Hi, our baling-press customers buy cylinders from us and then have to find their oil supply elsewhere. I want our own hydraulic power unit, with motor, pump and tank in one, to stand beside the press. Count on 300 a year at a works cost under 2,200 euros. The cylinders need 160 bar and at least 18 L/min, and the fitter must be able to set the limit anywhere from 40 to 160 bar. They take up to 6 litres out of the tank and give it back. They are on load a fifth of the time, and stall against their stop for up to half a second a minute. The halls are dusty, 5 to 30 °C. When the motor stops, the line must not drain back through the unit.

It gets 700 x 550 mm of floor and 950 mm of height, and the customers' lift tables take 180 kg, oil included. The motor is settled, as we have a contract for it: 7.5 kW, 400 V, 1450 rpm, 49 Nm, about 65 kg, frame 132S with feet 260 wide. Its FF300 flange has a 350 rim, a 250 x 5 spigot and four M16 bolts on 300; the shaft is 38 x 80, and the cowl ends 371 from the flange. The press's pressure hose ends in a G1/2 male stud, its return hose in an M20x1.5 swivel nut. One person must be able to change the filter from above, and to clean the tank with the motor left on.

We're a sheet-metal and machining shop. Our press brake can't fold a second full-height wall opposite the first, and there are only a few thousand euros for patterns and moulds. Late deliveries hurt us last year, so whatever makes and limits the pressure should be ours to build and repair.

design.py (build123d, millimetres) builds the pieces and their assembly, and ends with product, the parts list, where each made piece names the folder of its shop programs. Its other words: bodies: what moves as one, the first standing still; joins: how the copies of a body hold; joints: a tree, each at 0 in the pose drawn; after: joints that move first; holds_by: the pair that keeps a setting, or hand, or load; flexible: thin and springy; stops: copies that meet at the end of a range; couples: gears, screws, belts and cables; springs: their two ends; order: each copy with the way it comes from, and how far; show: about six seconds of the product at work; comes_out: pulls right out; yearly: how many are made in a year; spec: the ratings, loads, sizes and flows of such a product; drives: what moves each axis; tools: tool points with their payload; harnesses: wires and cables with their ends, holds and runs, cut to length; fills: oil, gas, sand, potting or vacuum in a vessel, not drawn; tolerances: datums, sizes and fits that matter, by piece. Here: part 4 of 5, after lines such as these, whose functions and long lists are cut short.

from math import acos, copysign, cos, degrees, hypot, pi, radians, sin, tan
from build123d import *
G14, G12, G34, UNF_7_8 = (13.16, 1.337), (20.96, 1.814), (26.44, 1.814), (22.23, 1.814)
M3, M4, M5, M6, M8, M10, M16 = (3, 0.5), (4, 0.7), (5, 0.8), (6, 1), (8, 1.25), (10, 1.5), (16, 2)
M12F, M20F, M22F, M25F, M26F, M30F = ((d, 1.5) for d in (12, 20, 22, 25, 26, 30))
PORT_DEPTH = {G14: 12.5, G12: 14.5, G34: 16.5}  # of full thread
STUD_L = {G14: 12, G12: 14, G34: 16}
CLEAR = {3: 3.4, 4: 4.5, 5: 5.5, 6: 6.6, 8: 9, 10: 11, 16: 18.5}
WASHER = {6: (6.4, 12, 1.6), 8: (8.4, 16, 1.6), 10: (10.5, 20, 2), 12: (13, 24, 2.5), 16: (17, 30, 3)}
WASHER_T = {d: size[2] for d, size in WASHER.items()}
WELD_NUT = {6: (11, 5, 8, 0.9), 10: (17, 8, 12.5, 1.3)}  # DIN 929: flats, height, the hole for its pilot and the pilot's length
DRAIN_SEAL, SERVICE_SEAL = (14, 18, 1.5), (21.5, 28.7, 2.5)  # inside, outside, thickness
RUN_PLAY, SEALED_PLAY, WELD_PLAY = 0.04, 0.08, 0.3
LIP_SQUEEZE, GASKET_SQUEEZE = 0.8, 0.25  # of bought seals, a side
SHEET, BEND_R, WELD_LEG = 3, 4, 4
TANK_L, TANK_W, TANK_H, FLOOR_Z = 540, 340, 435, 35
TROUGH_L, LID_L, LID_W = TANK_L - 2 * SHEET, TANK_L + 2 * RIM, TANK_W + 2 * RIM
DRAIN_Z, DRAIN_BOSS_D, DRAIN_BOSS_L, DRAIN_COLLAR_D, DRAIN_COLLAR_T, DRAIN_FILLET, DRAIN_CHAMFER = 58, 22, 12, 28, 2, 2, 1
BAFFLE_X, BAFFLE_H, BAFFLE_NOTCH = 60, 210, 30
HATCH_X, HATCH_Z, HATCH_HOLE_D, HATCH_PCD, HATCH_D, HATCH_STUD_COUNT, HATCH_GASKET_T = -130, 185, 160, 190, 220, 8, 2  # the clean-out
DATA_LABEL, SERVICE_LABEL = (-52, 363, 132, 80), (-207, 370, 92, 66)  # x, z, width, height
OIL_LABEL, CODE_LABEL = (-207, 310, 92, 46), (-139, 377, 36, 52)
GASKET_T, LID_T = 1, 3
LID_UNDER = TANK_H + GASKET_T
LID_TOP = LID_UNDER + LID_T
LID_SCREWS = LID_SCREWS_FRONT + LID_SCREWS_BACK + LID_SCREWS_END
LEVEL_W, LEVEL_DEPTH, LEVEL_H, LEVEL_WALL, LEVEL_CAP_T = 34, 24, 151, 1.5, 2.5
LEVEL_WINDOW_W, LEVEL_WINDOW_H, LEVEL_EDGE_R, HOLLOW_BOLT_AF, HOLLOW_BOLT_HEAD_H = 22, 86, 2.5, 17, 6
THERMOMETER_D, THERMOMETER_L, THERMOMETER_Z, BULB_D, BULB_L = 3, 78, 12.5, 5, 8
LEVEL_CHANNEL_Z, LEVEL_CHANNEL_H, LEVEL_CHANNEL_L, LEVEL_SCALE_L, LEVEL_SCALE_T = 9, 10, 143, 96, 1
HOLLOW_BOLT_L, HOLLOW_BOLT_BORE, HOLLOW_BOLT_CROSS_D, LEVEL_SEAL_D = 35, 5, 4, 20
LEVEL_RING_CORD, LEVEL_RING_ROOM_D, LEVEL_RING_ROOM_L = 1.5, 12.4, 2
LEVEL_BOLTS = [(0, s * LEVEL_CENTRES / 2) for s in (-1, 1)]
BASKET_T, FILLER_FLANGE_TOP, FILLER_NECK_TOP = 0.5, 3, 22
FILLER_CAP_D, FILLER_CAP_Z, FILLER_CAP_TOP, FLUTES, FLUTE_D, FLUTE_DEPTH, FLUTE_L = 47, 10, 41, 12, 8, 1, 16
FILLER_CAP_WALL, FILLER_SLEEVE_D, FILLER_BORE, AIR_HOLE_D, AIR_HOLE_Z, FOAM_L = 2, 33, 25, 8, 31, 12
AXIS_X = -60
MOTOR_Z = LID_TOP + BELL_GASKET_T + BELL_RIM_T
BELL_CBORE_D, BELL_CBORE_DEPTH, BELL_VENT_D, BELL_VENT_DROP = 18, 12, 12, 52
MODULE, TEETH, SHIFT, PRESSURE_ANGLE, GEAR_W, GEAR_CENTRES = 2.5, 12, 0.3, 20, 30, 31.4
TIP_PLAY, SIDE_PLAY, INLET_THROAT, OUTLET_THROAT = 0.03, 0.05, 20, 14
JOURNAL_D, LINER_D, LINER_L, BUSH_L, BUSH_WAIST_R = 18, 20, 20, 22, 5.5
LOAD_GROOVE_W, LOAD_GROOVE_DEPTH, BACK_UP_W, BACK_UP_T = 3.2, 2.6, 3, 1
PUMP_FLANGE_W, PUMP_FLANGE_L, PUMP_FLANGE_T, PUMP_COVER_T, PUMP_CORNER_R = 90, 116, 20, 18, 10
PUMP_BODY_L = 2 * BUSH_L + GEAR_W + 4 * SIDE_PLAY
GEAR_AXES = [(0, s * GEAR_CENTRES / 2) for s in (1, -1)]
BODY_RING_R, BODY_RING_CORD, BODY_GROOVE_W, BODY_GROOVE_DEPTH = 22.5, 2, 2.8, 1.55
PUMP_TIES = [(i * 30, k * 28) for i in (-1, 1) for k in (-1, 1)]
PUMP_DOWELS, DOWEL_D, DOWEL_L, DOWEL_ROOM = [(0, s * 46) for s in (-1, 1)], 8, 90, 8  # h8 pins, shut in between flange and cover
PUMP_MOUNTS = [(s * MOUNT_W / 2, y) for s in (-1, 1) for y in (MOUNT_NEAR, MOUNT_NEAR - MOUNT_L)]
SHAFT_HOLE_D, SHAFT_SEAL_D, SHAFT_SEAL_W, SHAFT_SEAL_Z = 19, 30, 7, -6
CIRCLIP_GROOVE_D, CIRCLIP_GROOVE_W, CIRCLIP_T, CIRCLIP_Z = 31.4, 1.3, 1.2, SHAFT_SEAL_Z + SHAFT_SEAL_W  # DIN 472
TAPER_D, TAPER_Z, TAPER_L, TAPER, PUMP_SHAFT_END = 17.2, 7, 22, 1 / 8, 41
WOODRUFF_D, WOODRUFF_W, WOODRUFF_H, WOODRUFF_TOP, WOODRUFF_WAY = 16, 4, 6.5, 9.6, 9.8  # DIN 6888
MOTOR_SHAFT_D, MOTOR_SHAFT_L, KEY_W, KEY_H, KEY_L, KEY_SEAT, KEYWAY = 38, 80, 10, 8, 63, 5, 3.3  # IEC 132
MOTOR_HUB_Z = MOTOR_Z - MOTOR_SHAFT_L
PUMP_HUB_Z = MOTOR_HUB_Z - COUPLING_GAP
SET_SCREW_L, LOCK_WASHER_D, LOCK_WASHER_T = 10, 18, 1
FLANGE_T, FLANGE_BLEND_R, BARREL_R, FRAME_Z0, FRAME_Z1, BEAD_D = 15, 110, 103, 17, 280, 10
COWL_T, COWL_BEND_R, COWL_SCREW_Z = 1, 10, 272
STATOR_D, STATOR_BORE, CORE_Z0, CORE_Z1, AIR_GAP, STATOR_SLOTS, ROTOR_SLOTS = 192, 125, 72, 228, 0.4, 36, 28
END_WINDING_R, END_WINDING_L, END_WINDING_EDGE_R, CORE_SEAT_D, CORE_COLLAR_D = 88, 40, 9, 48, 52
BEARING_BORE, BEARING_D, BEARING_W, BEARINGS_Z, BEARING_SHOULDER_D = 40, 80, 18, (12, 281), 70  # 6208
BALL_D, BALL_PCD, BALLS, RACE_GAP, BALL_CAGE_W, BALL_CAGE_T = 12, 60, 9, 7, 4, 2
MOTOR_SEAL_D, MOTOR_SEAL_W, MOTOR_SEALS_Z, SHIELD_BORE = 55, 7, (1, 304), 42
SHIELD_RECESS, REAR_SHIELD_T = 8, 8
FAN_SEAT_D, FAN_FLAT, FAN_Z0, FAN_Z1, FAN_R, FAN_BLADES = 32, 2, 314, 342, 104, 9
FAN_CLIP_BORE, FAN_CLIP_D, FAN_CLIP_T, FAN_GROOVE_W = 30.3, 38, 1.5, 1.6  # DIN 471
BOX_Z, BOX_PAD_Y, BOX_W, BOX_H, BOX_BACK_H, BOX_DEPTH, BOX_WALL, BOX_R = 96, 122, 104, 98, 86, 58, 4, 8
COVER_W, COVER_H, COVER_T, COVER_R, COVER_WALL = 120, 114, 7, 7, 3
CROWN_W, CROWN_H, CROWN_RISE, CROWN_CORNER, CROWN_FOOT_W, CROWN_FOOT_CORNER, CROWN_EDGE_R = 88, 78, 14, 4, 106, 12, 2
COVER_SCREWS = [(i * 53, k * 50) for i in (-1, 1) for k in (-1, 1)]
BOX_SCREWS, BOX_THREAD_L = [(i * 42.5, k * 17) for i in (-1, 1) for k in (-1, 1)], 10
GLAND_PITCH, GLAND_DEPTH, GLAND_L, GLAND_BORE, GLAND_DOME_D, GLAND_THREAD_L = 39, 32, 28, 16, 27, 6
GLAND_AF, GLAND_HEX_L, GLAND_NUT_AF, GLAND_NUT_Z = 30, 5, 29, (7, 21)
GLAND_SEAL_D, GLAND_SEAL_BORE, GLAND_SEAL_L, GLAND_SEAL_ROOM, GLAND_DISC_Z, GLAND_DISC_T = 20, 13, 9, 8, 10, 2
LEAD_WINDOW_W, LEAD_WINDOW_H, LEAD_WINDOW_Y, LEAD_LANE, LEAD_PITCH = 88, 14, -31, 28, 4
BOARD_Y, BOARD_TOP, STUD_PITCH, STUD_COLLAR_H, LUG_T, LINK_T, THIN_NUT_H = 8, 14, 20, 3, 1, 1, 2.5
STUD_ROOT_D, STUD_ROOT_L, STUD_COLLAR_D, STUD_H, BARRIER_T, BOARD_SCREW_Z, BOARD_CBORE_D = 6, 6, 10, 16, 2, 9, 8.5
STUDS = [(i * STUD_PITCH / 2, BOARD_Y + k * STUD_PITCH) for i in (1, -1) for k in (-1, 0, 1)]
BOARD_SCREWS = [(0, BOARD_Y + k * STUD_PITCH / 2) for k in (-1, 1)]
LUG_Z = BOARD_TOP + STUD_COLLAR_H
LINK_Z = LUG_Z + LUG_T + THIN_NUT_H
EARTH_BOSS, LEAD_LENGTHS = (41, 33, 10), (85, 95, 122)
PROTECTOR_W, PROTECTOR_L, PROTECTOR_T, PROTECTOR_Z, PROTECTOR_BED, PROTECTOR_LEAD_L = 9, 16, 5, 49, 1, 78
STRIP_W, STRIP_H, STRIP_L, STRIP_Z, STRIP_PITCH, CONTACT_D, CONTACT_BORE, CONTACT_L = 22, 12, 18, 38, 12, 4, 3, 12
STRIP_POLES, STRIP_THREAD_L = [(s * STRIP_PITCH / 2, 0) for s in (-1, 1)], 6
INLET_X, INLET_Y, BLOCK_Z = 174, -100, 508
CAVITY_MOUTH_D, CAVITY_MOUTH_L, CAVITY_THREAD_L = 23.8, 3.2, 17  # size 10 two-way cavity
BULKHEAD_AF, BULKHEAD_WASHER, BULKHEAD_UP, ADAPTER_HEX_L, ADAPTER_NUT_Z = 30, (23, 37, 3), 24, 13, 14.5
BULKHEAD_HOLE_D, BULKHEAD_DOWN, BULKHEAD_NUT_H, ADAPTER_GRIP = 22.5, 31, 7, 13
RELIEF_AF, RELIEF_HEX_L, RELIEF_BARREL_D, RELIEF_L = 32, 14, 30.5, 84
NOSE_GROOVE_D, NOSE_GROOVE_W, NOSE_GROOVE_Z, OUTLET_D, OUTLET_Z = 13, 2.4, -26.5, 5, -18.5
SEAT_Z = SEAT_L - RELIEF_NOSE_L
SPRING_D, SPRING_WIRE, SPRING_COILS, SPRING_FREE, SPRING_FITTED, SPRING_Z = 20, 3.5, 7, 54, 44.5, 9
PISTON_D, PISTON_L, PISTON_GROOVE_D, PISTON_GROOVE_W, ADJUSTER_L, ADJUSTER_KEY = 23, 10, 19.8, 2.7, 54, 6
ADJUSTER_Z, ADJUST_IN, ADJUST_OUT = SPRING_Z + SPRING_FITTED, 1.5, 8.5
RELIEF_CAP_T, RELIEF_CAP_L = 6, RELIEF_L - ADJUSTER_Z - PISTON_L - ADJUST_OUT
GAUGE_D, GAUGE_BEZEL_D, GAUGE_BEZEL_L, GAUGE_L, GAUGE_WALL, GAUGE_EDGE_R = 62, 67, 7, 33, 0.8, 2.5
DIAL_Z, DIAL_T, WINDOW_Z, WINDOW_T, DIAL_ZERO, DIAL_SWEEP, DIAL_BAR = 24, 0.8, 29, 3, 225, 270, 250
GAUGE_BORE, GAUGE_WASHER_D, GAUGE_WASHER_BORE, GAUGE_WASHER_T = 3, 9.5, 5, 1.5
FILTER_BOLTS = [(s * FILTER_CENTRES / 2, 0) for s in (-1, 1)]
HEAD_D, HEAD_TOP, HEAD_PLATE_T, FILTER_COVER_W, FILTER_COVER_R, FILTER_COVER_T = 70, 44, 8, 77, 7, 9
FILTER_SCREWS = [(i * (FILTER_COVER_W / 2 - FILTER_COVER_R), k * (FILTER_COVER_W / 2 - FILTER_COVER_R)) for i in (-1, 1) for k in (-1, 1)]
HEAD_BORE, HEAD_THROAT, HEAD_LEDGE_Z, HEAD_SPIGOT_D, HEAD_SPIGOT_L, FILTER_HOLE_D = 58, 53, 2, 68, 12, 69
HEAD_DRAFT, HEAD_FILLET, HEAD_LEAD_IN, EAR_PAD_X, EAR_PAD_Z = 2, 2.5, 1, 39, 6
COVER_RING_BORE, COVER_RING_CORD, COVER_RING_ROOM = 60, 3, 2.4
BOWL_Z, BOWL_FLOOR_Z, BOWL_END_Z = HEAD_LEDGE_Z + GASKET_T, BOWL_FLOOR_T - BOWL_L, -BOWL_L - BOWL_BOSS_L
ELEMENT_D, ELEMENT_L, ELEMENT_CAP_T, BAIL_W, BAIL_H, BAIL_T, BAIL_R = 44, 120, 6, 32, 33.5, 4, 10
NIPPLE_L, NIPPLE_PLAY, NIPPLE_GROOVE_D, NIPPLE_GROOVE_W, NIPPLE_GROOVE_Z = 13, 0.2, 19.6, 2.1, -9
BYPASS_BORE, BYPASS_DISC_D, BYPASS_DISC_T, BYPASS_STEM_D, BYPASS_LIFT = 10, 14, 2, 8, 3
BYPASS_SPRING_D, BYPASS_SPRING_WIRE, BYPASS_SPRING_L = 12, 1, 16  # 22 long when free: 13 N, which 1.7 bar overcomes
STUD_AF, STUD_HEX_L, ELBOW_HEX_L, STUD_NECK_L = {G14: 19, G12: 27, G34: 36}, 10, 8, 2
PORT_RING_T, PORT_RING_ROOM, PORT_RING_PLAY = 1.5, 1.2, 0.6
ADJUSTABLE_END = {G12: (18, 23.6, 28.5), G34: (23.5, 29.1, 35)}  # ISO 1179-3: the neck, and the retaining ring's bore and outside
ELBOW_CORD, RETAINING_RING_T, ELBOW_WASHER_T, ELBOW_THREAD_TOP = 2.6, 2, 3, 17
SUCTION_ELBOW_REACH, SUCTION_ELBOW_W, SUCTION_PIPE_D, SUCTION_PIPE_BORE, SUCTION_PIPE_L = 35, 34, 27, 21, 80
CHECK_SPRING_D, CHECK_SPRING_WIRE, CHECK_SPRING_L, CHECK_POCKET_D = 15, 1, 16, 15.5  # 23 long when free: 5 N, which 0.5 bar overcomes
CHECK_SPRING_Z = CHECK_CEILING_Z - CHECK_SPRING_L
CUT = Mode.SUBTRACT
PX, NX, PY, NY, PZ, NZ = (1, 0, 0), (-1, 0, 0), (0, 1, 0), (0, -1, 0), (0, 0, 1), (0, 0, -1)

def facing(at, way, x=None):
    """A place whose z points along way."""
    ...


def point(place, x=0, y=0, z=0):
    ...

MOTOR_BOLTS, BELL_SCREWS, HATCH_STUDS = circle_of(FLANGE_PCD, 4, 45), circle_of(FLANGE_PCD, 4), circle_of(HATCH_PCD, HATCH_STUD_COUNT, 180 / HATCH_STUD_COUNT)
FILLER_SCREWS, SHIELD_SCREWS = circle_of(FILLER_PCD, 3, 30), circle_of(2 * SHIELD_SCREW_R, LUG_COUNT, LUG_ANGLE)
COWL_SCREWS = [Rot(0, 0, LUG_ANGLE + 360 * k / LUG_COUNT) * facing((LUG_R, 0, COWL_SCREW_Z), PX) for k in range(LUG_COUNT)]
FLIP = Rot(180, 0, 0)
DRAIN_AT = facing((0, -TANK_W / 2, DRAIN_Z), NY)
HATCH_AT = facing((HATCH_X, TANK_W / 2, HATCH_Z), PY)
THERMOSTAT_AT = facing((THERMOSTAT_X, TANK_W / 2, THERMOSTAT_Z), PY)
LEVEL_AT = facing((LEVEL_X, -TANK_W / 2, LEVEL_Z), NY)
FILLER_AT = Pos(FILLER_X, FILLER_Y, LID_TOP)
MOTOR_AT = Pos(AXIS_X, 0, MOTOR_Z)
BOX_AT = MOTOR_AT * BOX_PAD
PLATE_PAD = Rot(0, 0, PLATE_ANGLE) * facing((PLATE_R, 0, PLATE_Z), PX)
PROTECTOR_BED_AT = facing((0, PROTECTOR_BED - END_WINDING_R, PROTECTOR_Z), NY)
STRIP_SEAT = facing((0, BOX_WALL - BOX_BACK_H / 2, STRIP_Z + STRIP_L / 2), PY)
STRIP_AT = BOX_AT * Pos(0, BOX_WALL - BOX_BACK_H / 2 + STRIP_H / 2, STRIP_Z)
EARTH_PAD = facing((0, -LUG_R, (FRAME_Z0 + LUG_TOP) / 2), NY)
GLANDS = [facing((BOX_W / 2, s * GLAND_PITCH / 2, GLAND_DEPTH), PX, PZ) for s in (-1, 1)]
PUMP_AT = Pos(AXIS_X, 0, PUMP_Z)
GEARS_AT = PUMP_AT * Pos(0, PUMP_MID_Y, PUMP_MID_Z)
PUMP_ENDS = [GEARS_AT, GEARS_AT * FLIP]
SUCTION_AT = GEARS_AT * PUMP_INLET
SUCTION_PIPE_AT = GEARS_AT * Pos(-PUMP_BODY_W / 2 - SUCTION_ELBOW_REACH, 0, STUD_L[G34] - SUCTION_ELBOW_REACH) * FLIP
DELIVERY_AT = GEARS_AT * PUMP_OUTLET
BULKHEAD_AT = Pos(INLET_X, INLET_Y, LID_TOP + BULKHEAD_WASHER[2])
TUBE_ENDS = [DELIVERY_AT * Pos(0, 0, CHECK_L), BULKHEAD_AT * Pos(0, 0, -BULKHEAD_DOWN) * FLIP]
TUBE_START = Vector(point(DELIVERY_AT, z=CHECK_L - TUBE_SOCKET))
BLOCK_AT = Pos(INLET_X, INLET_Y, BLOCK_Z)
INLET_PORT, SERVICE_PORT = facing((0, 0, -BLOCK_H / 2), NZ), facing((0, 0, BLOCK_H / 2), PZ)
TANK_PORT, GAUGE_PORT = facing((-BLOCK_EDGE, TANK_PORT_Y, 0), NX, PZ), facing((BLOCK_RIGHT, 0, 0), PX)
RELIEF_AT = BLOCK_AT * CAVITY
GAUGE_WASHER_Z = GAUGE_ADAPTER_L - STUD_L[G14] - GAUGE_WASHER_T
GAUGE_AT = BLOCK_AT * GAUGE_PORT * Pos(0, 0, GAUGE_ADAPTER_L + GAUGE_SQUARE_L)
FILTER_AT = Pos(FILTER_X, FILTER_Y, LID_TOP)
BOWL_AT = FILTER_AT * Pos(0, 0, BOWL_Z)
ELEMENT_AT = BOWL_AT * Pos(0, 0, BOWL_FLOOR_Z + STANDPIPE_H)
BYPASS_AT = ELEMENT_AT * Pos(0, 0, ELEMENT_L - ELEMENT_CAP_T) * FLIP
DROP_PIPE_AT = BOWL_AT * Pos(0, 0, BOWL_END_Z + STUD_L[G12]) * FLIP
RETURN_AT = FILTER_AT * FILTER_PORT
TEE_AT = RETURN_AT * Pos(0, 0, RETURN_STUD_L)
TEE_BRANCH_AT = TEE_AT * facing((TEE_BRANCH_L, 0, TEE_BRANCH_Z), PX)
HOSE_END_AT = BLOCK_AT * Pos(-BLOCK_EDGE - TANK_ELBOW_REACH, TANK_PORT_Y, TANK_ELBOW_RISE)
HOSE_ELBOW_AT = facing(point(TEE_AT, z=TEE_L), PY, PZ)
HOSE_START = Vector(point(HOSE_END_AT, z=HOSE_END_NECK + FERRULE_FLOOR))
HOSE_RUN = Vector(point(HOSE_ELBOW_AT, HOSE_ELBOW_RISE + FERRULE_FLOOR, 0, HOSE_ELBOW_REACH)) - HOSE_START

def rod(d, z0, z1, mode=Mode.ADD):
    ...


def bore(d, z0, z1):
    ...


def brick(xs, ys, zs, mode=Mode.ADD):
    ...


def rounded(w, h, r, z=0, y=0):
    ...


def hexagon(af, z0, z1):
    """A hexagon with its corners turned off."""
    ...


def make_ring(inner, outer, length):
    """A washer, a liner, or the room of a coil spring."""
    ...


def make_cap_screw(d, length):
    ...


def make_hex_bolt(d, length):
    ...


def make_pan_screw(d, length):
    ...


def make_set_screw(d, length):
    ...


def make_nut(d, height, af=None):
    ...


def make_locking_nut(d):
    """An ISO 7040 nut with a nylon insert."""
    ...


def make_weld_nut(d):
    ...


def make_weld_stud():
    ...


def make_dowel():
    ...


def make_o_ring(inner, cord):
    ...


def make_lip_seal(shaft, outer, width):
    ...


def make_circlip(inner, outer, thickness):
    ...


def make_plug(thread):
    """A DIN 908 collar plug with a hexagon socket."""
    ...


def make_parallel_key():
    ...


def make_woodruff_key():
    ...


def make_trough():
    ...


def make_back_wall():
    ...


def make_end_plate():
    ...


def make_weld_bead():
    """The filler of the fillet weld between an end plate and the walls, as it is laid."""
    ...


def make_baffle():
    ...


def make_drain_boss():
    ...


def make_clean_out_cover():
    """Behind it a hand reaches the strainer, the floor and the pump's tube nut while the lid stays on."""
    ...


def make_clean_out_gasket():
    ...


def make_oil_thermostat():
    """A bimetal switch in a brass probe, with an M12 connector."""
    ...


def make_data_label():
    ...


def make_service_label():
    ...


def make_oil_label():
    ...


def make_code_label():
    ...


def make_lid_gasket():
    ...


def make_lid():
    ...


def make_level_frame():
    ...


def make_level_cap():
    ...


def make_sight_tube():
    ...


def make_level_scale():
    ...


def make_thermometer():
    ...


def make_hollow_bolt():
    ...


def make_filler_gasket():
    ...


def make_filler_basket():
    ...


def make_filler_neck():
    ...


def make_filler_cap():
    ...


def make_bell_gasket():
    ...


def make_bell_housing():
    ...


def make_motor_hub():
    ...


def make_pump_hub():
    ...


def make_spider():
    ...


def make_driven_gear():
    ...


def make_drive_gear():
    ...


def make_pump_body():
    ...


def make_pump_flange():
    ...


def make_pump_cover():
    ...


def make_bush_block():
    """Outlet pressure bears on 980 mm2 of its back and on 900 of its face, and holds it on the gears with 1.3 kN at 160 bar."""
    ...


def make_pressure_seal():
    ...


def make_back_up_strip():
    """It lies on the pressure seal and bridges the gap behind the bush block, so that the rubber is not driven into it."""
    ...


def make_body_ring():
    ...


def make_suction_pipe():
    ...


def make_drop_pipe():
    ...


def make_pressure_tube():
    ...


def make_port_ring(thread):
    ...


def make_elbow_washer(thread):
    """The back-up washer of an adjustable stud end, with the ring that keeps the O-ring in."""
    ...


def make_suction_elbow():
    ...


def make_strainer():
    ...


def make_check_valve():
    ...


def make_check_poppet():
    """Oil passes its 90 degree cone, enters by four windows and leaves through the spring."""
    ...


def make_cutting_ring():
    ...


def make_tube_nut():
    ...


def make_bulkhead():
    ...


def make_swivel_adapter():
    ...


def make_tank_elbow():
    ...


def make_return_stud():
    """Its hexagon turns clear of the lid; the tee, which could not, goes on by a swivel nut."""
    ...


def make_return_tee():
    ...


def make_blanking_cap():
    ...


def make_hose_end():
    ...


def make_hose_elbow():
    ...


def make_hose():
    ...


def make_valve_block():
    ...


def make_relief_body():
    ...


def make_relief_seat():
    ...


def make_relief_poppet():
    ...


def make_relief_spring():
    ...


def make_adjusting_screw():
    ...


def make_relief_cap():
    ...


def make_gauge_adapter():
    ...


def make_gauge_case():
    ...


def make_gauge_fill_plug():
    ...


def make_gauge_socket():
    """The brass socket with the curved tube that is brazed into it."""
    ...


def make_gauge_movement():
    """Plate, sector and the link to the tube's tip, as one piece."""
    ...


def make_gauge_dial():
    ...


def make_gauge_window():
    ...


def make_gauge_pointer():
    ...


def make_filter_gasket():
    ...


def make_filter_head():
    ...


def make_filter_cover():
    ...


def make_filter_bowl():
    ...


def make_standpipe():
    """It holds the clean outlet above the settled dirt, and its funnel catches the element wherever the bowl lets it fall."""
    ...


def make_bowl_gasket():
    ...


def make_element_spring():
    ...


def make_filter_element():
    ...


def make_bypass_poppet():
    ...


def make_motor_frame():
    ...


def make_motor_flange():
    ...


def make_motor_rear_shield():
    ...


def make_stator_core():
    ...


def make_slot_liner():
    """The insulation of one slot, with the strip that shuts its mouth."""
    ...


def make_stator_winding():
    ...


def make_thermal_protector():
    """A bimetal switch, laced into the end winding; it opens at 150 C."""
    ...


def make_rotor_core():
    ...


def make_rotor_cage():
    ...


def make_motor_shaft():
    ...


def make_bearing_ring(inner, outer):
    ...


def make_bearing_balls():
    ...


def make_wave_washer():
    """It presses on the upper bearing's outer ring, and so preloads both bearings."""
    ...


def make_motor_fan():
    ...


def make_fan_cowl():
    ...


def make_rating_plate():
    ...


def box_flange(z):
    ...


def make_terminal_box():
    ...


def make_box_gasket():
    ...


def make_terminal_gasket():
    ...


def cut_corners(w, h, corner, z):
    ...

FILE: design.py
def make_terminal_cover():
    with BuildPart() as p:
        extrude(box_flange(0), COVER_T)
        fillet(p.edges().group_by(Axis.Z)[-1], 1.5)
        for wall, foot, mode in ((0, COVER_T, Mode.ADD), (COVER_WALL, 0, CUT)):
            loft([cut_corners(CROWN_FOOT_W - 2 * wall, BOX_H - 2 * wall, CROWN_FOOT_CORNER, foot),
                  cut_corners(CROWN_W - wall, CROWN_H - wall, CROWN_CORNER, COVER_T + CROWN_RISE - wall)], mode=mode)
        fillet(p.edges().group_by(Axis.Z)[-1], CROWN_EDGE_R)
        with Locations(*COVER_SCREWS):
            bore(CLEAR[5], 0, COVER_T)
    return p.part


def make_terminal_board():
    with BuildPart() as p:
        extrude(rounded(2 * STUD_PITCH, 3 * STUD_PITCH - BARRIER_T, 4, BOX_WALL, BOARD_Y), BOARD_TOP - BOX_WALL)
        with Locations(*BOARD_SCREWS):
            brick((-STUD_PITCH, STUD_PITCH), (-BARRIER_T / 2, BARRIER_T / 2), (BOARD_TOP, LUG_Z))  # barriers between the phases
            bore(BOARD_CBORE_D, BOARD_SCREW_Z, LUG_Z)
            bore(CLEAR[4], BOX_WALL, BOARD_SCREW_Z)
        with Locations(*STUDS):
            bore(STUD_ROOT_D, BOARD_TOP - STUD_ROOT_L, BOARD_TOP)
    return p.part


def make_terminal_stud():
    with BuildPart() as p:
        rod(STUD_ROOT_D, -STUD_ROOT_L, 0)
        rod(STUD_COLLAR_D, 0, STUD_COLLAR_H)
        rod(M5[0], STUD_COLLAR_H, STUD_H)
    return p.part


def make_terminal_link():
    with BuildPart() as p:
        with BuildSketch():
            SlotCenterToCenter(STUD_PITCH, STUD_COLLAR_D)
            with GridLocations(STUD_PITCH, 0, 2, 1):
                Circle(CLEAR[5] / 2, mode=CUT)
        extrude(amount=LINK_T)
    return p.part


def make_terminal_strip():
    with BuildPart() as p:
        extrude(rounded(STRIP_W, STRIP_H, 1), STRIP_L)
        with Locations(*STRIP_POLES):
            bore(CONTACT_D, 0, STRIP_L)
        with Locations(facing((0, 0, STRIP_L / 2), PY)):
            Cylinder(CLEAR[3] / 2, STRIP_H, mode=CUT)
    return p.part


def make_cable_gland():
    with BuildPart() as p:
        rod(GLAND_DOME_D, GLAND_NUT_Z[1], GLAND_L)
        fillet(p.edges().sort_by(Axis.Z)[-1], 4)
        rod(M25F[0], -GLAND_THREAD_L, GLAND_NUT_Z[0])
        add(hexagon(GLAND_AF, 0, GLAND_HEX_L))
        add(hexagon(GLAND_NUT_AF, *GLAND_NUT_Z))
        bore(GLAND_BORE, -GLAND_THREAD_L, GLAND_L)
        bore(GLAND_SEAL_D, GLAND_DISC_Z, GLAND_DISC_Z + GLAND_DISC_T + GLAND_SEAL_ROOM)
    return p.part


def make_gland_disc():
    """It keeps the box shut until the fitter brings his cable."""
    with BuildPart() as p:
        rod(GLAND_SEAL_D, 0, GLAND_DISC_T)
    return p.part


if __name__ == "__main__":
    end_plate, level_cap, hollow_bolt, bush_block = make_end_plate(), make_level_cap(), make_hollow_bolt(), make_bush_block()
    pressure_seal, back_up_strip, body_ring, dowel = make_pressure_seal(), make_back_up_strip(), make_body_ring(), make_dowel()
    tube_nut, cutting_ring, port_ring = make_tube_nut(), make_cutting_ring(), make_port_ring(G12)
    slot_liner, box_screw, board_screw = make_slot_liner(), make_pan_screw(5, 12), make_pan_screw(4, 8)
    terminal_stud, terminal_link, strip_contact = make_terminal_stud(), make_terminal_link(), make_ring(CONTACT_BORE, CONTACT_D, CONTACT_L)
    cable_gland, gland_disc, gland_seal = make_cable_gland(), make_gland_disc(), make_ring(GLAND_SEAL_BORE, GLAND_SEAL_D, GLAND_SEAL_L)
    washer, weld_nut = {d: make_ring(*size) for d, size in WASHER.items()}, {d: make_weld_nut(d) for d in WELD_NUT}
    screw_m5, screw_m6, nut_m6, weld_stud = make_cap_screw(5, 16), make_cap_screw(6, 20), make_locking_nut(6), make_weld_stud()
    thin_nut_m5, thin_nut_m10, thin_nut_m12 = make_nut(5, THIN_NUT_H), make_nut(10, 5), make_nut(12, 6)
    weld_bead, boss, boss_seal, lid_screw = make_weld_bead(), make_drain_boss(), make_ring(*DRAIN_SEAL), make_cap_screw(6, 18)
    bell_screw, tie_bolt, pump_screw, shield_screw = make_cap_screw(10, 35), make_cap_screw(10, 110), make_cap_screw(8, 35), make_cap_screw(8, 25)
    motor_bolt, filler_screw, short_screw, cover_screw = make_hex_bolt(16, 40), make_pan_screw(4, 8), make_pan_screw(5, 6), make_pan_screw(5, 16)
    liner, level_seal = make_ring(JOURNAL_D, LINER_D, LINER_L), make_ring(M10[0], LEVEL_SEAL_D, LEVEL_WALL + GASKET_SQUEEZE)
    level_ring, ring_seat = make_o_ring(M10[0], LEVEL_RING_CORD), Pos(0, 0, PORT_RING_ROOM - PORT_RING_T)
    inner_ring, outer_ring = make_bearing_ring(BEARING_BORE, BALL_PCD - RACE_GAP), make_bearing_ring(BALL_PCD + RACE_GAP, BEARING_D)
    bearing_balls, motor_seal = make_bearing_balls(), make_lip_seal(BEARING_BORE, MOTOR_SEAL_D, MOTOR_SEAL_W)
    bushes = [end * Pos(0, 0, GEAR_W / 2 + SIDE_PLAY) for end in PUMP_ENDS]
    body_ends = [end * Pos(0, 0, PUMP_BODY_L / 2) for end in PUMP_ENDS]
    bell_screws = [Pos(AXIS_X + x, y) for x, y in BELL_SCREWS]
    hub_seat = PUMP_AT * Pos(0, 0, TAPER_Z + TAPER_L)

    def on_front_wall(label):
        return facing((label[0], -TANK_W / 2, label[1]), NY)

    assembly = Compound(children=[
        Pos(0, 0, 0) * make_trough(),  # Trough-1
        Pos(0, 0, 0) * make_back_wall(),  # Back wall-1
        *[Rot(0, 0, a) * Pos(TANK_L / 2, 0, 0) * end_plate for a in (0, 180)],  # End plate
        *[Rot(0, 0, a) * Pos(TROUGH_L / 2, 0, 0) * weld_bead for a in (0, 180)],  # Weld bead
        facing((BAFFLE_X, 0, FLOOR_Z + SHEET), PX) * make_baffle(),  # Baffle-1
        DRAIN_AT * boss,  # Drain boss-1
        DRAIN_AT * Pos(0, 0, DRAIN_BOSS_L) * boss_seal,  # Drain seal-1
        DRAIN_AT * Pos(0, 0, DRAIN_BOSS_L + DRAIN_SEAL[2]) * make_plug(G14),  # Drain plug-1
        THERMOSTAT_AT * boss,  # Thermostat boss-1
        THERMOSTAT_AT * Pos(0, 0, DRAIN_BOSS_L) * boss_seal,  # Thermostat seal-1
        THERMOSTAT_AT * Pos(0, 0, DRAIN_BOSS_L + DRAIN_SEAL[2]) * make_oil_thermostat(),  # Oil thermostat-1
        *[HATCH_AT * Pos(x, y) * weld_stud for x, y in HATCH_STUDS],  # Clean-out stud
        HATCH_AT * make_clean_out_gasket(),  # Clean-out gasket-1
        HATCH_AT * Pos(0, 0, HATCH_GASKET_T) * make_clean_out_cover(),  # Clean-out cover-1
        *[HATCH_AT * Pos(x, y, HATCH_GASKET_T + SHEET) * washer[6] for x, y in HATCH_STUDS],  # Clean-out washer
        *[HATCH_AT * Pos(x, y, HATCH_GASKET_T + SHEET + WASHER_T[6]) * nut_m6 for x, y in HATCH_STUDS],  # Clean-out nut
        on_front_wall(DATA_LABEL) * make_data_label(),  # Data label-1
        on_front_wall(SERVICE_LABEL) * make_service_label(),  # Service label-1
        on_front_wall(OIL_LABEL) * make_oil_label(),  # Oil label-1
        on_front_wall(CODE_LABEL) * make_code_label(),  # Code label-1

        LEVEL_AT * make_level_frame(),  # Level gauge frame-1
        *[LEVEL_AT * Pos(0, s * (LEVEL_H + LEVEL_CAP_T) / 2) * level_cap for s in (-1, 1)],  # Level gauge cap
        LEVEL_AT * make_sight_tube(),  # Sight tube-1
        LEVEL_AT * Pos(0, 0, LEVEL_CHANNEL_Z) * make_level_scale(),  # Level scale-1
        LEVEL_AT * facing((0, -LEVEL_WINDOW_H / 2, THERMOMETER_Z), PY) * make_thermometer(),  # Thermometer-1
        *[LEVEL_AT * Pos(x, y, LEVEL_DEPTH) * hollow_bolt for x, y in LEVEL_BOLTS],  # Hollow bolt
        *[LEVEL_AT * Pos(x, y) * level_seal for x, y in LEVEL_BOLTS],  # Level gauge seal
        *[LEVEL_AT * Pos(x, y, LEVEL_DEPTH - LEVEL_WALL - LEVEL_RING_ROOM_L / 2) * level_ring for x, y in LEVEL_BOLTS],  # Level gauge O-ring
        *[LEVEL_AT * Pos(x, y, -SHEET) * FLIP * thin_nut_m10 for x, y in LEVEL_BOLTS],  # Level gauge nut

        Pos(0, 0, TANK_H) * make_lid_gasket(),  # Lid gasket-1
        Pos(0, 0, LID_UNDER) * make_lid(),  # Lid-1
        *[Pos(x, y, LID_TOP) * washer[6] for x, y in LID_SCREWS],  # Lid washer
        *[Pos(x, y, LID_TOP + WASHER_T[6]) * lid_screw for x, y in LID_SCREWS],  # Lid screw
        *[Pos(x, y, TANK_H - SHEET) * FLIP * nut_m6 for x, y in LID_SCREWS],  # Lid nut

        FILLER_AT * make_filler_gasket(),  # Filler gasket-1
        FILLER_AT * make_filler_basket(),  # Filler basket-1
        FILLER_AT * make_filler_neck(),  # Filler neck-1
        *[FILLER_AT * Pos(x, y, FILLER_FLANGE_TOP) * filler_screw for x, y in FILLER_SCREWS],  # Filler screw
        FILLER_AT * make_filler_cap(),  # Filler cap-1
        FILLER_AT * Pos(0, 0, FILLER_CAP_Z + FILLER_CAP_WALL) * make_ring(FILLER_SLEEVE_D, FILLER_CAP_D - 2 * FILLER_CAP_WALL, FOAM_L),  # Breather foam-1

        Pos(AXIS_X, 0, LID_TOP) * make_bell_gasket(),  # Bell gasket-1
        MOTOR_AT * make_bell_housing(),  # Bell housing-1
        *[at * Pos(0, 0, MOTOR_Z - BELL_CBORE_DEPTH) * bell_screw for at in bell_screws],  # Bell screw
        *[at * Pos(0, 0, LID_UNDER) * FLIP * weld_nut[10] for at in bell_screws],  # Bell nut
        Pos(AXIS_X, 0, MOTOR_HUB_Z) * make_motor_hub(),  # Motor hub-1
        facing((AXIS_X + MOTOR_SHAFT_D / 2 - KEY_SEAT + KEY_H + SET_SCREW_L, 0, MOTOR_Z - MOTOR_SHAFT_L / 2), PX) * make_set_screw(8, SET_SCREW_L),  # Hub set screw-1
        Pos(AXIS_X, 0, PUMP_HUB_Z) * make_spider(),  # Spider-1
        Pos(AXIS_X, 0, PUMP_HUB_Z) * make_pump_hub(),  # Pump hub-1

        PUMP_AT * Pos(WOODRUFF_TOP, 0, TAPER_Z + TAPER_L / 2) * make_woodruff_key(),  # Woodruff key-1
        hub_seat * washer[12],  # Hub washer-1
        hub_seat * Pos(0, 0, WASHER_T[12]) * make_ring(WASHER[12][0], LOCK_WASHER_D, LOCK_WASHER_T),  # Hub lock washer-1
        hub_seat * Pos(0, 0, WASHER_T[12] + LOCK_WASHER_T) * thin_nut_m12,  # Hub nut-1

        PUMP_AT * make_pump_flange(),  # Pump flange-1
        GEARS_AT * make_pump_body(),  # Pump body-1
        body_ends[1] * make_pump_cover(),  # Pump cover-1
        GEARS_AT * Pos(GEAR_AXES[0]) * make_drive_gear(),  # Drive gear-1
        GEARS_AT * Pos(GEAR_AXES[1]) * Rot(0, 0, 180 / TEETH) * make_driven_gear(),  # Driven gear-1
        *[at * bush_block for at in bushes],  # Bush block
        *[at * Pos(x, y, (BUSH_L - LINER_L) / 2) * liner for at in bushes for x, y in GEAR_AXES],  # Bearing liner
        *[at * Pos(0, 0, BUSH_L - LOAD_GROOVE_DEPTH) * pressure_seal for at in bushes],  # Pressure seal
        *[at * Pos(0, 0, -BACK_UP_T) * back_up_strip for at in body_ends],  # Back-up strip
        *[at * Pos(0, 0, BODY_RING_CORD / 2 - BODY_GROOVE_DEPTH) * body_ring for at in body_ends],  # Body ring
        *[GEARS_AT * Pos(x, y, -DOWEL_L / 2) * dowel for x, y in PUMP_DOWELS],  # Pump dowel
        PUMP_AT * Pos(0, 0, SHAFT_SEAL_Z) * make_lip_seal(JOURNAL_D - RUN_PLAY, SHAFT_SEAL_D, SHAFT_SEAL_W),  # Shaft seal-1
        PUMP_AT * Pos(0, 0, CIRCLIP_Z) * make_circlip(SHAFT_SEAL_D - 4, CIRCLIP_GROOVE_D, CIRCLIP_T),  # Seal circlip-1
        *[body_ends[1] * Pos(x, y, PUMP_COVER_T) * washer[10] for x, y in PUMP_TIES],  # Tie washer
        *[body_ends[1] * Pos(x, y, PUMP_COVER_T + WASHER_T[10]) * tie_bolt for x, y in PUMP_TIES],  # Tie bolt
        *[PUMP_AT * Pos(x, y, -PUMP_FLANGE_T) * FLIP * washer[8] for x, y in PUMP_MOUNTS],  # Pump washer
        *[PUMP_AT * Pos(x, y, -PUMP_FLANGE_T - WASHER_T[8]) * FLIP * pump_screw for x, y in PUMP_MOUNTS],  # Pump screw

        SUCTION_AT * make_suction_elbow(),  # Suction elbow-1
        SUCTION_AT * Pos(0, 0, ELBOW_WASHER_T) * make_nut(G34[0], ELBOW_HEX_L, STUD_AF[G34]),  # Suction elbow nut-1
        SUCTION_AT * make_elbow_washer(G34),  # Suction elbow washer-1
        SUCTION_AT * Pos(0, 0, RETAINING_RING_T / 2) * make_o_ring(ADJUSTABLE_END[G34][0], ELBOW_CORD),  # Suction elbow O-ring-1
        SUCTION_PIPE_AT * make_suction_pipe(),  # Suction pipe-1
        SUCTION_PIPE_AT * Pos(0, 0, SUCTION_PIPE_L - STUD_L[G34]) * make_strainer(),  # Strainer-1
        DELIVERY_AT * make_check_valve(),  # Check valve-1
        DELIVERY_AT * make_check_poppet(),  # Check poppet-1
        DELIVERY_AT * Pos(0, 0, CHECK_SPRING_Z) * make_ring(CHECK_SPRING_D - 2 * CHECK_SPRING_WIRE, CHECK_SPRING_D, CHECK_SPRING_L),  # Check spring-1
        Pos(TUBE_START) * make_pressure_tube(),  # Pressure tube-1
        *[at * cutting_ring for at in TUBE_ENDS],  # Cutting ring
        *[at * tube_nut for at in TUBE_ENDS],  # Tube nut
        BULKHEAD_AT * make_bulkhead(),  # Bulkhead-1
        BULKHEAD_AT * FLIP * make_ring(*BULKHEAD_WASHER),  # Bulkhead washer-1
        Pos(INLET_X, INLET_Y, LID_UNDER) * FLIP * make_nut(M22F[0], BULKHEAD_NUT_H, BULKHEAD_AF),  # Bulkhead nut-1
        BLOCK_AT * INLET_PORT * make_swivel_adapter(),  # Swivel adapter-1
        BLOCK_AT * TANK_PORT * make_tank_elbow(),  # Tank elbow-1
        BLOCK_AT * TANK_PORT * Pos(0, 0, ELBOW_WASHER_T) * make_nut(G12[0], ELBOW_HEX_L, STUD_AF[G12]),  # Tank elbow nut-1
        BLOCK_AT * TANK_PORT * make_elbow_washer(G12),  # Tank elbow washer-1
        BLOCK_AT * TANK_PORT * Pos(0, 0, RETAINING_RING_T / 2) * make_o_ring(ADJUSTABLE_END[G12][0], ELBOW_CORD),  # Tank elbow O-ring-1
        HOSE_END_AT * make_hose_end(),  # Hose end-1
        Pos(HOSE_START) * Location(Plane((0, 0, 0), (HOSE_RUN.X, HOSE_RUN.Y, 0), PZ)) * make_hose(),  # Hose-1
        HOSE_ELBOW_AT * make_hose_elbow(),  # Hose elbow-1
        RETURN_AT * make_return_stud(),  # Return stud-1
        TEE_AT * make_return_tee(),  # Return tee-1
        TEE_BRANCH_AT * Rot(0, 0, 30) * make_blanking_cap(),  # Return cap-1
        *[at * ring_seat * port_ring for at in (DELIVERY_AT, BLOCK_AT * INLET_PORT, RETURN_AT)],  # Port ring

        BLOCK_AT * make_valve_block(),  # Valve block-1
        BLOCK_AT * SERVICE_PORT * make_ring(*SERVICE_SEAL),  # Service seal-1
        BLOCK_AT * SERVICE_PORT * Pos(0, 0, SERVICE_SEAL[2]) * make_plug(G12),  # Service plug-1
        RELIEF_AT * make_relief_body(),  # Relief body-1
        RELIEF_AT * Pos(0, 0, NOSE_GROOVE_Z) * make_o_ring(13, 1.8),  # Nose O-ring-1
        RELIEF_AT * Pos(0, 0, -CAVITY_MOUTH_L / 2) * make_o_ring(19.5, 2.5),  # Neck O-ring-1
        RELIEF_AT * Pos(0, 0, SEAT_Z) * make_relief_seat(),  # Relief seat-1
        RELIEF_AT * make_relief_poppet(),  # Relief poppet-1
        RELIEF_AT * Pos(0, 0, SPRING_Z) * make_relief_spring(),  # Relief spring-1
        RELIEF_AT * Pos(0, 0, ADJUSTER_Z) * make_adjusting_screw(),  # Adjusting screw-1
        RELIEF_AT * Pos(0, 0, ADJUSTER_Z + PISTON_L / 2) * make_o_ring(19.5, 2),  # Adjuster O-ring-1
        RELIEF_AT * Pos(0, 0, RELIEF_L) * make_relief_cap(),  # Relief cap-1
        RELIEF_AT * Pos(0, 0, RELIEF_L + RELIEF_CAP_T) * thin_nut_m12,  # Lock nut-1

        BLOCK_AT * GAUGE_PORT * make_gauge_adapter(),  # Gauge adapter-1
        BLOCK_AT * GAUGE_PORT * ring_seat * make_port_ring(G14),  # Gauge ring-1
        BLOCK_AT * GAUGE_PORT * Pos(0, 0, GAUGE_WASHER_Z) * make_ring(GAUGE_WASHER_BORE, GAUGE_WASHER_D, GAUGE_WASHER_T),  # Gauge washer-1
        GAUGE_AT * make_gauge_case(),  # Gauge case-1
        GAUGE_AT * facing((0, GAUGE_D / 2, GAUGE_L / 2), PY) * make_gauge_fill_plug(),  # Gauge fill plug-1
        GAUGE_AT * make_gauge_socket(),  # Gauge socket-1
        GAUGE_AT * make_gauge_movement(),  # Gauge movement-1
        GAUGE_AT * Pos(0, 0, DIAL_Z) * make_gauge_dial(),  # Gauge dial-1
        GAUGE_AT * Pos(0, 0, WINDOW_Z) * make_gauge_window(),  # Gauge window-1
        GAUGE_AT * Rot(0, 0, DIAL_ZERO) * make_gauge_pointer(),  # Gauge pointer-1

        FILTER_AT * make_filter_gasket(),  # Filter gasket-1
        FILTER_AT * make_filter_head(),  # Filter head-1
        FILTER_AT * Pos(0, 0, HEAD_LEDGE_Z) * make_bowl_gasket(),  # Bowl gasket-1
        BOWL_AT * make_filter_bowl(),  # Filter bowl-1
        BOWL_AT * Pos(0, 0, BOWL_FLOOR_Z) * make_standpipe(),  # Standpipe-1
        DROP_PIPE_AT * make_drop_pipe(),  # Drop pipe-1
        ELEMENT_AT * make_filter_element(),  # Filter element-1
        ELEMENT_AT * Pos(0, 0, NIPPLE_GROOVE_Z) * make_o_ring(19.5, 1.5),  # Element O-ring-1
        BYPASS_AT * make_bypass_poppet(),  # Bypass poppet-1
        BYPASS_AT * Pos(0, 0, BYPASS_DISC_T) * make_ring(BYPASS_SPRING_D - 2 * BYPASS_SPRING_WIRE, BYPASS_SPRING_D, BYPASS_SPRING_L),  # Bypass spring-1
        ELEMENT_AT * Pos(0, 0, ELEMENT_L) * make_element_spring(),  # Element spring-1
        FILTER_AT * Pos(0, 0, HEAD_TOP) * make_filter_cover(),  # Filter cover-1
        FILTER_AT * Pos(0, 0, HEAD_TOP - COVER_RING_ROOM / 2) * make_o_ring(COVER_RING_BORE, COVER_RING_CORD),  # Cover O-ring-1
        *[FILTER_AT * Pos(x, y, HEAD_TOP + FILTER_COVER_T) * screw_m5 for x, y in FILTER_SCREWS],  # Filter cover screw
        *[FILTER_AT * Pos(x, y, EAR_PAD_Z) * washer[6] for x, y in FILTER_BOLTS],  # Filter washer
        *[FILTER_AT * Pos(x, y, EAR_PAD_Z + WASHER_T[6]) * screw_m6 for x, y in FILTER_BOLTS],  # Filter screw
        *[FILTER_AT * Pos(x, y, -LID_T) * FLIP * weld_nut[6] for x, y in FILTER_BOLTS],  # Filter nut

        MOTOR_AT * make_motor_frame(),  # Motor frame-1
        MOTOR_AT * make_motor_flange(),  # Motor flange-1
        MOTOR_AT * make_motor_rear_shield(),  # Motor rear shield-1
        *[MOTOR_AT * Pos(x, y, SHIELD_RECESS) * FLIP * shield_screw for x, y in SHIELD_SCREWS],  # Flange screw
        *[MOTOR_AT * Pos(x, y, FRAME_Z1 + REAR_SHIELD_T) * screw_m6 for x, y in SHIELD_SCREWS],  # Shield screw
        MOTOR_AT * make_stator_core(),  # Stator core-1
        *[MOTOR_AT * Rot(0, 0, 360 * k / STATOR_SLOTS) * slot_liner for k in range(STATOR_SLOTS)],  # Slot liner
        MOTOR_AT * make_stator_winding(),  # Stator winding-1
        MOTOR_AT * PROTECTOR_BED_AT * make_thermal_protector(),  # Thermal protector-1
        MOTOR_AT * make_rotor_core(),  # Rotor core-1
        MOTOR_AT * make_rotor_cage(),  # Rotor cage-1
        MOTOR_AT * make_motor_shaft(),  # Motor shaft-1
        MOTOR_AT * Pos(MOTOR_SHAFT_D / 2 - KEY_SEAT, 0, -MOTOR_SHAFT_L / 2) * make_parallel_key(),  # Motor key-1
        *[MOTOR_AT * Pos(0, 0, z) * inner_ring for z in BEARINGS_Z],  # Bearing inner ring
        *[MOTOR_AT * Pos(0, 0, z) * outer_ring for z in BEARINGS_Z],  # Bearing outer ring
        *[MOTOR_AT * Pos(0, 0, z + BEARING_W / 2) * bearing_balls for z in BEARINGS_Z],  # Bearing balls
        MOTOR_AT * Pos(0, 0, BEARINGS_Z[1] + BEARING_W) * make_wave_washer(),  # Wave washer-1
        *[MOTOR_AT * Pos(0, 0, z) * motor_seal for z in MOTOR_SEALS_Z],  # Motor seal
        MOTOR_AT * make_motor_fan(),  # Motor fan-1
        MOTOR_AT * Pos(0, 0, FAN_Z1) * make_circlip(FAN_CLIP_BORE, FAN_CLIP_D, FAN_CLIP_T),  # Fan circlip-1
        MOTOR_AT * make_fan_cowl(),  # Fan cowl-1
        *[MOTOR_AT * at * Pos(0, 0, COWL_T) * short_screw for at in COWL_SCREWS],  # Cowl screw
        MOTOR_AT * PLATE_PAD * make_rating_plate(),  # Rating plate-1
        MOTOR_AT * EARTH_PAD * short_screw,  # Earth screw-1
        BOX_AT * Pos(EARTH_BOSS) * short_screw,  # Earth screw-2
        BOX_AT * Pos(0, 0, -GASKET_T) * make_box_gasket(),  # Box gasket-1
        BOX_AT * make_terminal_box(),  # Terminal box-1
        *[BOX_AT * Pos(x, y, BOX_WALL) * box_screw for x, y in BOX_SCREWS],  # Box screw
        BOX_AT * Pos(0, 0, BOX_DEPTH) * make_terminal_gasket(),  # Terminal gasket-1
        BOX_AT * Pos(0, 0, BOX_DEPTH + GASKET_T) * make_terminal_cover(),  # Terminal cover-1
        *[BOX_AT * Pos(x, y, BOX_DEPTH + GASKET_T + COVER_T) * cover_screw for x, y in COVER_SCREWS],  # Terminal cover screw
        BOX_AT * make_terminal_board(),  # Terminal board-1
        *[BOX_AT * Pos(x, y, BOARD_SCREW_Z) * board_screw for x, y in BOARD_SCREWS],  # Board screw
        *[BOX_AT * Pos(x, y, BOARD_TOP) * terminal_stud for x, y in STUDS],  # Terminal stud
        *[BOX_AT * Pos(0, y, LINK_Z) * terminal_link for x, y in STUDS if x > 0],  # Terminal link
        *[BOX_AT * Pos(x, y, z) * thin_nut_m5 for z in (LUG_Z + LUG_T, LINK_Z + LINK_T) for x, y in STUDS],  # Terminal nut
        STRIP_AT * make_terminal_strip(),  # Terminal strip-1
        BOX_AT * STRIP_SEAT * Pos(0, 0, STRIP_H) * make_pan_screw(3, 16),  # Strip screw-1
        *[STRIP_AT * Pos(x, y, (STRIP_L - CONTACT_L) / 2) * strip_contact for x, y in STRIP_POLES],  # Strip contact
        *[BOX_AT * at * cable_gland for at in GLANDS],  # Cable gland
        *[BOX_AT * at * Pos(0, 0, GLAND_DISC_Z) * gland_disc for at in GLANDS],  # Gland disc
        *[BOX_AT * at * Pos(0, 0, GLAND_DISC_Z + GLAND_DISC_T) * gland_seal for at in GLANDS],  # Gland seal
        *[MOTOR_AT * Pos(x, y, FLANGE_T) * washer[16] for x, y in MOTOR_BOLTS],  # Motor washer
        *[MOTOR_AT * Pos(x, y, FLANGE_T + WASHER_T[16]) * motor_bolt for x, y in MOTOR_BOLTS],  # Motor bolt
    ])


# ---------------------------------------------------------------- product

def copies(name, last, first=1):
    return [f"{name}-{k}" for k in range(first, last + 1)]


def thread(male, size, z0, z1, *places):
    return [{"male": male, "d": size[0], "pitch": size[1], "from": point(at, z=z0), "to": point(at, z=z1)} for at in places or [Pos(0, 0, 0)]]


def outer(size, z0, z1, *places):
    return thread(True, size, z0, z1, *places)


def inner(size, z0, z1, *places):
    return thread(False, size, z0, z1, *places)


def stud(size, neck=STUD_NECK_L):
    return outer(size, -neck, -STUD_L[size])


def adjustable(size):
    return stud(size) + outer(size, ELBOW_WASHER_T + STUD_NECK_L, ELBOW_THREAD_TOP)


def ports(size, *places):
    return inner(size, 0, -PORT_DEPTH[size], *places)


def made(folder, material, finish, threads=()):
    return {"folder": folder, "material": material, "finish": finish} | ({"threads": threads} if threads else {})


def bought(name, material, finish, threads=()):
    return {"bought": name, "material": material, "finish": finish} | ({"threads": threads} if threads else {})


def put(names, way=None, travel=0):
    return {"put": [names] if isinstance(names, str) else names} | ({"from": way, "travel": travel} if way else {})


def screwed(name, count, way, travel=40):
    return put(copies(name, count), way, travel)


def ringed(fitting, ring, way, *inside):
    """The ring is stretched over the fitting's stud before this goes into its port."""
    return {"group": fitting.rpartition("-")[0].lower(), "steps": [put([fitting, *inside]), put(ring, way, 30)]}


def held(face, band, *datums):
    """A face keeps its distance from the first datum within plus or minus the band; each is given by a point on it."""
    return {"datums": list(datums), "features": [{"at": face, "place": band}]}


def motor_lead(k, name):
    """A lead from the lower end winding, through the window in the box's floor, to its stud."""
    x, y = STUDS[k]
    side, row = (1 if x > 0 else -1), k % 3
    phase, colour = (("L1", "brown"), ("L3", "grey"), ("L2", "black"))[row]
    lane = side * (LEAD_LANE + row * LEAD_PITCH)
    winding = (END_WINDING_R ** 2 - lane ** 2) ** 0.5 - BOX_PAD_Y
    return {
        "name": f"Motor lead {name}", "after": "Motor frame-1",
        "ends": {"coil": {"on": "Stator winding-1", "by": "lead", "at": point(BOX_AT, lane, LEAD_WINDOW_Y, winding), "out": NY},
                 "stud": {"on": f"Terminal stud-{k + 1}", "by": "ring M5", "at": point(BOX_AT, x, y, LUG_Z), "out": [0.8 * side, 0, -0.6 if row else 0], "row": NY}},
        "runs": [["coil", LEAD_LENGTHS[row], "stud"]],
        "wires": [[phase, "coil.1", "stud.1", f"1.5 mm2 silicone {colour}", 8.7]],
    }


def protector_lead(k, name):
    """A lead from the thermal protector, through the same window, to the terminal strip."""
    x, y = STRIP_POLES[k]
    return {
        "name": f"Protector lead {name}", "after": "Motor frame-1",
        "ends": {"switch": {"on": "Thermal protector-1", "by": "lead", "at": point(MOTOR_AT * PROTECTOR_BED_AT, x / 2, PROTECTOR_L / 2, PROTECTOR_T - 2), "out": PZ},
                 "strip": {"on": f"Strip contact-{k + 1}", "by": "spring", "at": point(STRIP_AT, x, y, (STRIP_L - CONTACT_L) / 2), "out": PY}},
        "runs": [["switch", PROTECTOR_LEAD_L, "strip"]],
        "wires": [[name, "switch.1", "strip.1", "0.5 mm2 silicone white", 0.2]],
    }


GREEN, LID_GREEN, ZINC, BLACK, RUBBER = "#078f3c paint", "#05a062 paint", "zinc steel", "blackened steel", "black rubber"
YELLOW_ZINC = "brass"  # yellow passivated zinc on steel
STAINLESS, MILD, FREE_CUTTING, ALUMINIUM, NBR = "stainless steel 304", "mild steel S235", "free-cutting steel 11SMnPb30", "aluminium 6061-T6", "rubber NBR"
LABEL_SHEET, LID_STEEL, GEAR_STEEL, ACETAL = "aluminium 5052-H32", "structural steel S355", "case-hardening steel 16MnCr5", "acetal (POM)"
BRONZE, URETHANE = "bronze CuSn12", "rubber PU"
MOTOR = "three-phase induction motor AIR132S4, 7.5 kW 400 V 50 Hz 15 A 1450 rpm IP55, with feet, FF300 flange and 150 C thermal protector"
GAUGE = "pressure gauge 63, 0 to 250 bar, G1/4 back, glycerine filled"
LEVEL_GAUGE = "oil level gauge with thermometer, 127 centres, M10"
FILLER = "filler breather 47, 40 micron, with basket and gasket"
ELEMENT = "return filter element 10 micron 35 L/min with bail and 1.7 bar bypass valve"
CHECK_VALVE = "stud check valve 15L G1/2, flow from the stud, 0.5 bar, 250 bar"
SUCTION_ELBOW = "adjustable elbow ISO 1179-3 G3/4 male to female"
TANK_ELBOW = "adjustable elbow ISO 1179-3 G1/2 to M20x1.5"

LEVEL_GAUGE_PARTS = ["Level gauge frame-1", "Sight tube-1", "Level scale-1", "Thermometer-1",
                     *copies("Level gauge cap", 2), *copies("Hollow bolt", 2), *copies("Level gauge seal", 2), *copies("Level gauge O-ring", 2)]
GAUGE_PARTS = [f"Gauge {part}-1" for part in ("case", "fill plug", "socket", "movement", "dial", "window", "pointer")]
SUCTION_ELBOW_PARTS, TANK_ELBOW_PARTS = ([f"{line} elbow{part}-1" for part in ("", " nut", " washer", " O-ring")] for line in ("Suction", "Tank"))
LABELS = [f"{kind} label-1" for kind in ("Data", "Service", "Oil", "Code")]
WELD_NUTS = [*copies("Bell nut", 4), *copies("Filter nut", 2)]
MOTOR_ROTOR = ["Motor shaft-1", "Rotor core-1", "Rotor cage-1", "Motor key-1", "Motor fan-1", "Fan circlip-1", *copies("Bearing inner ring", 2)]
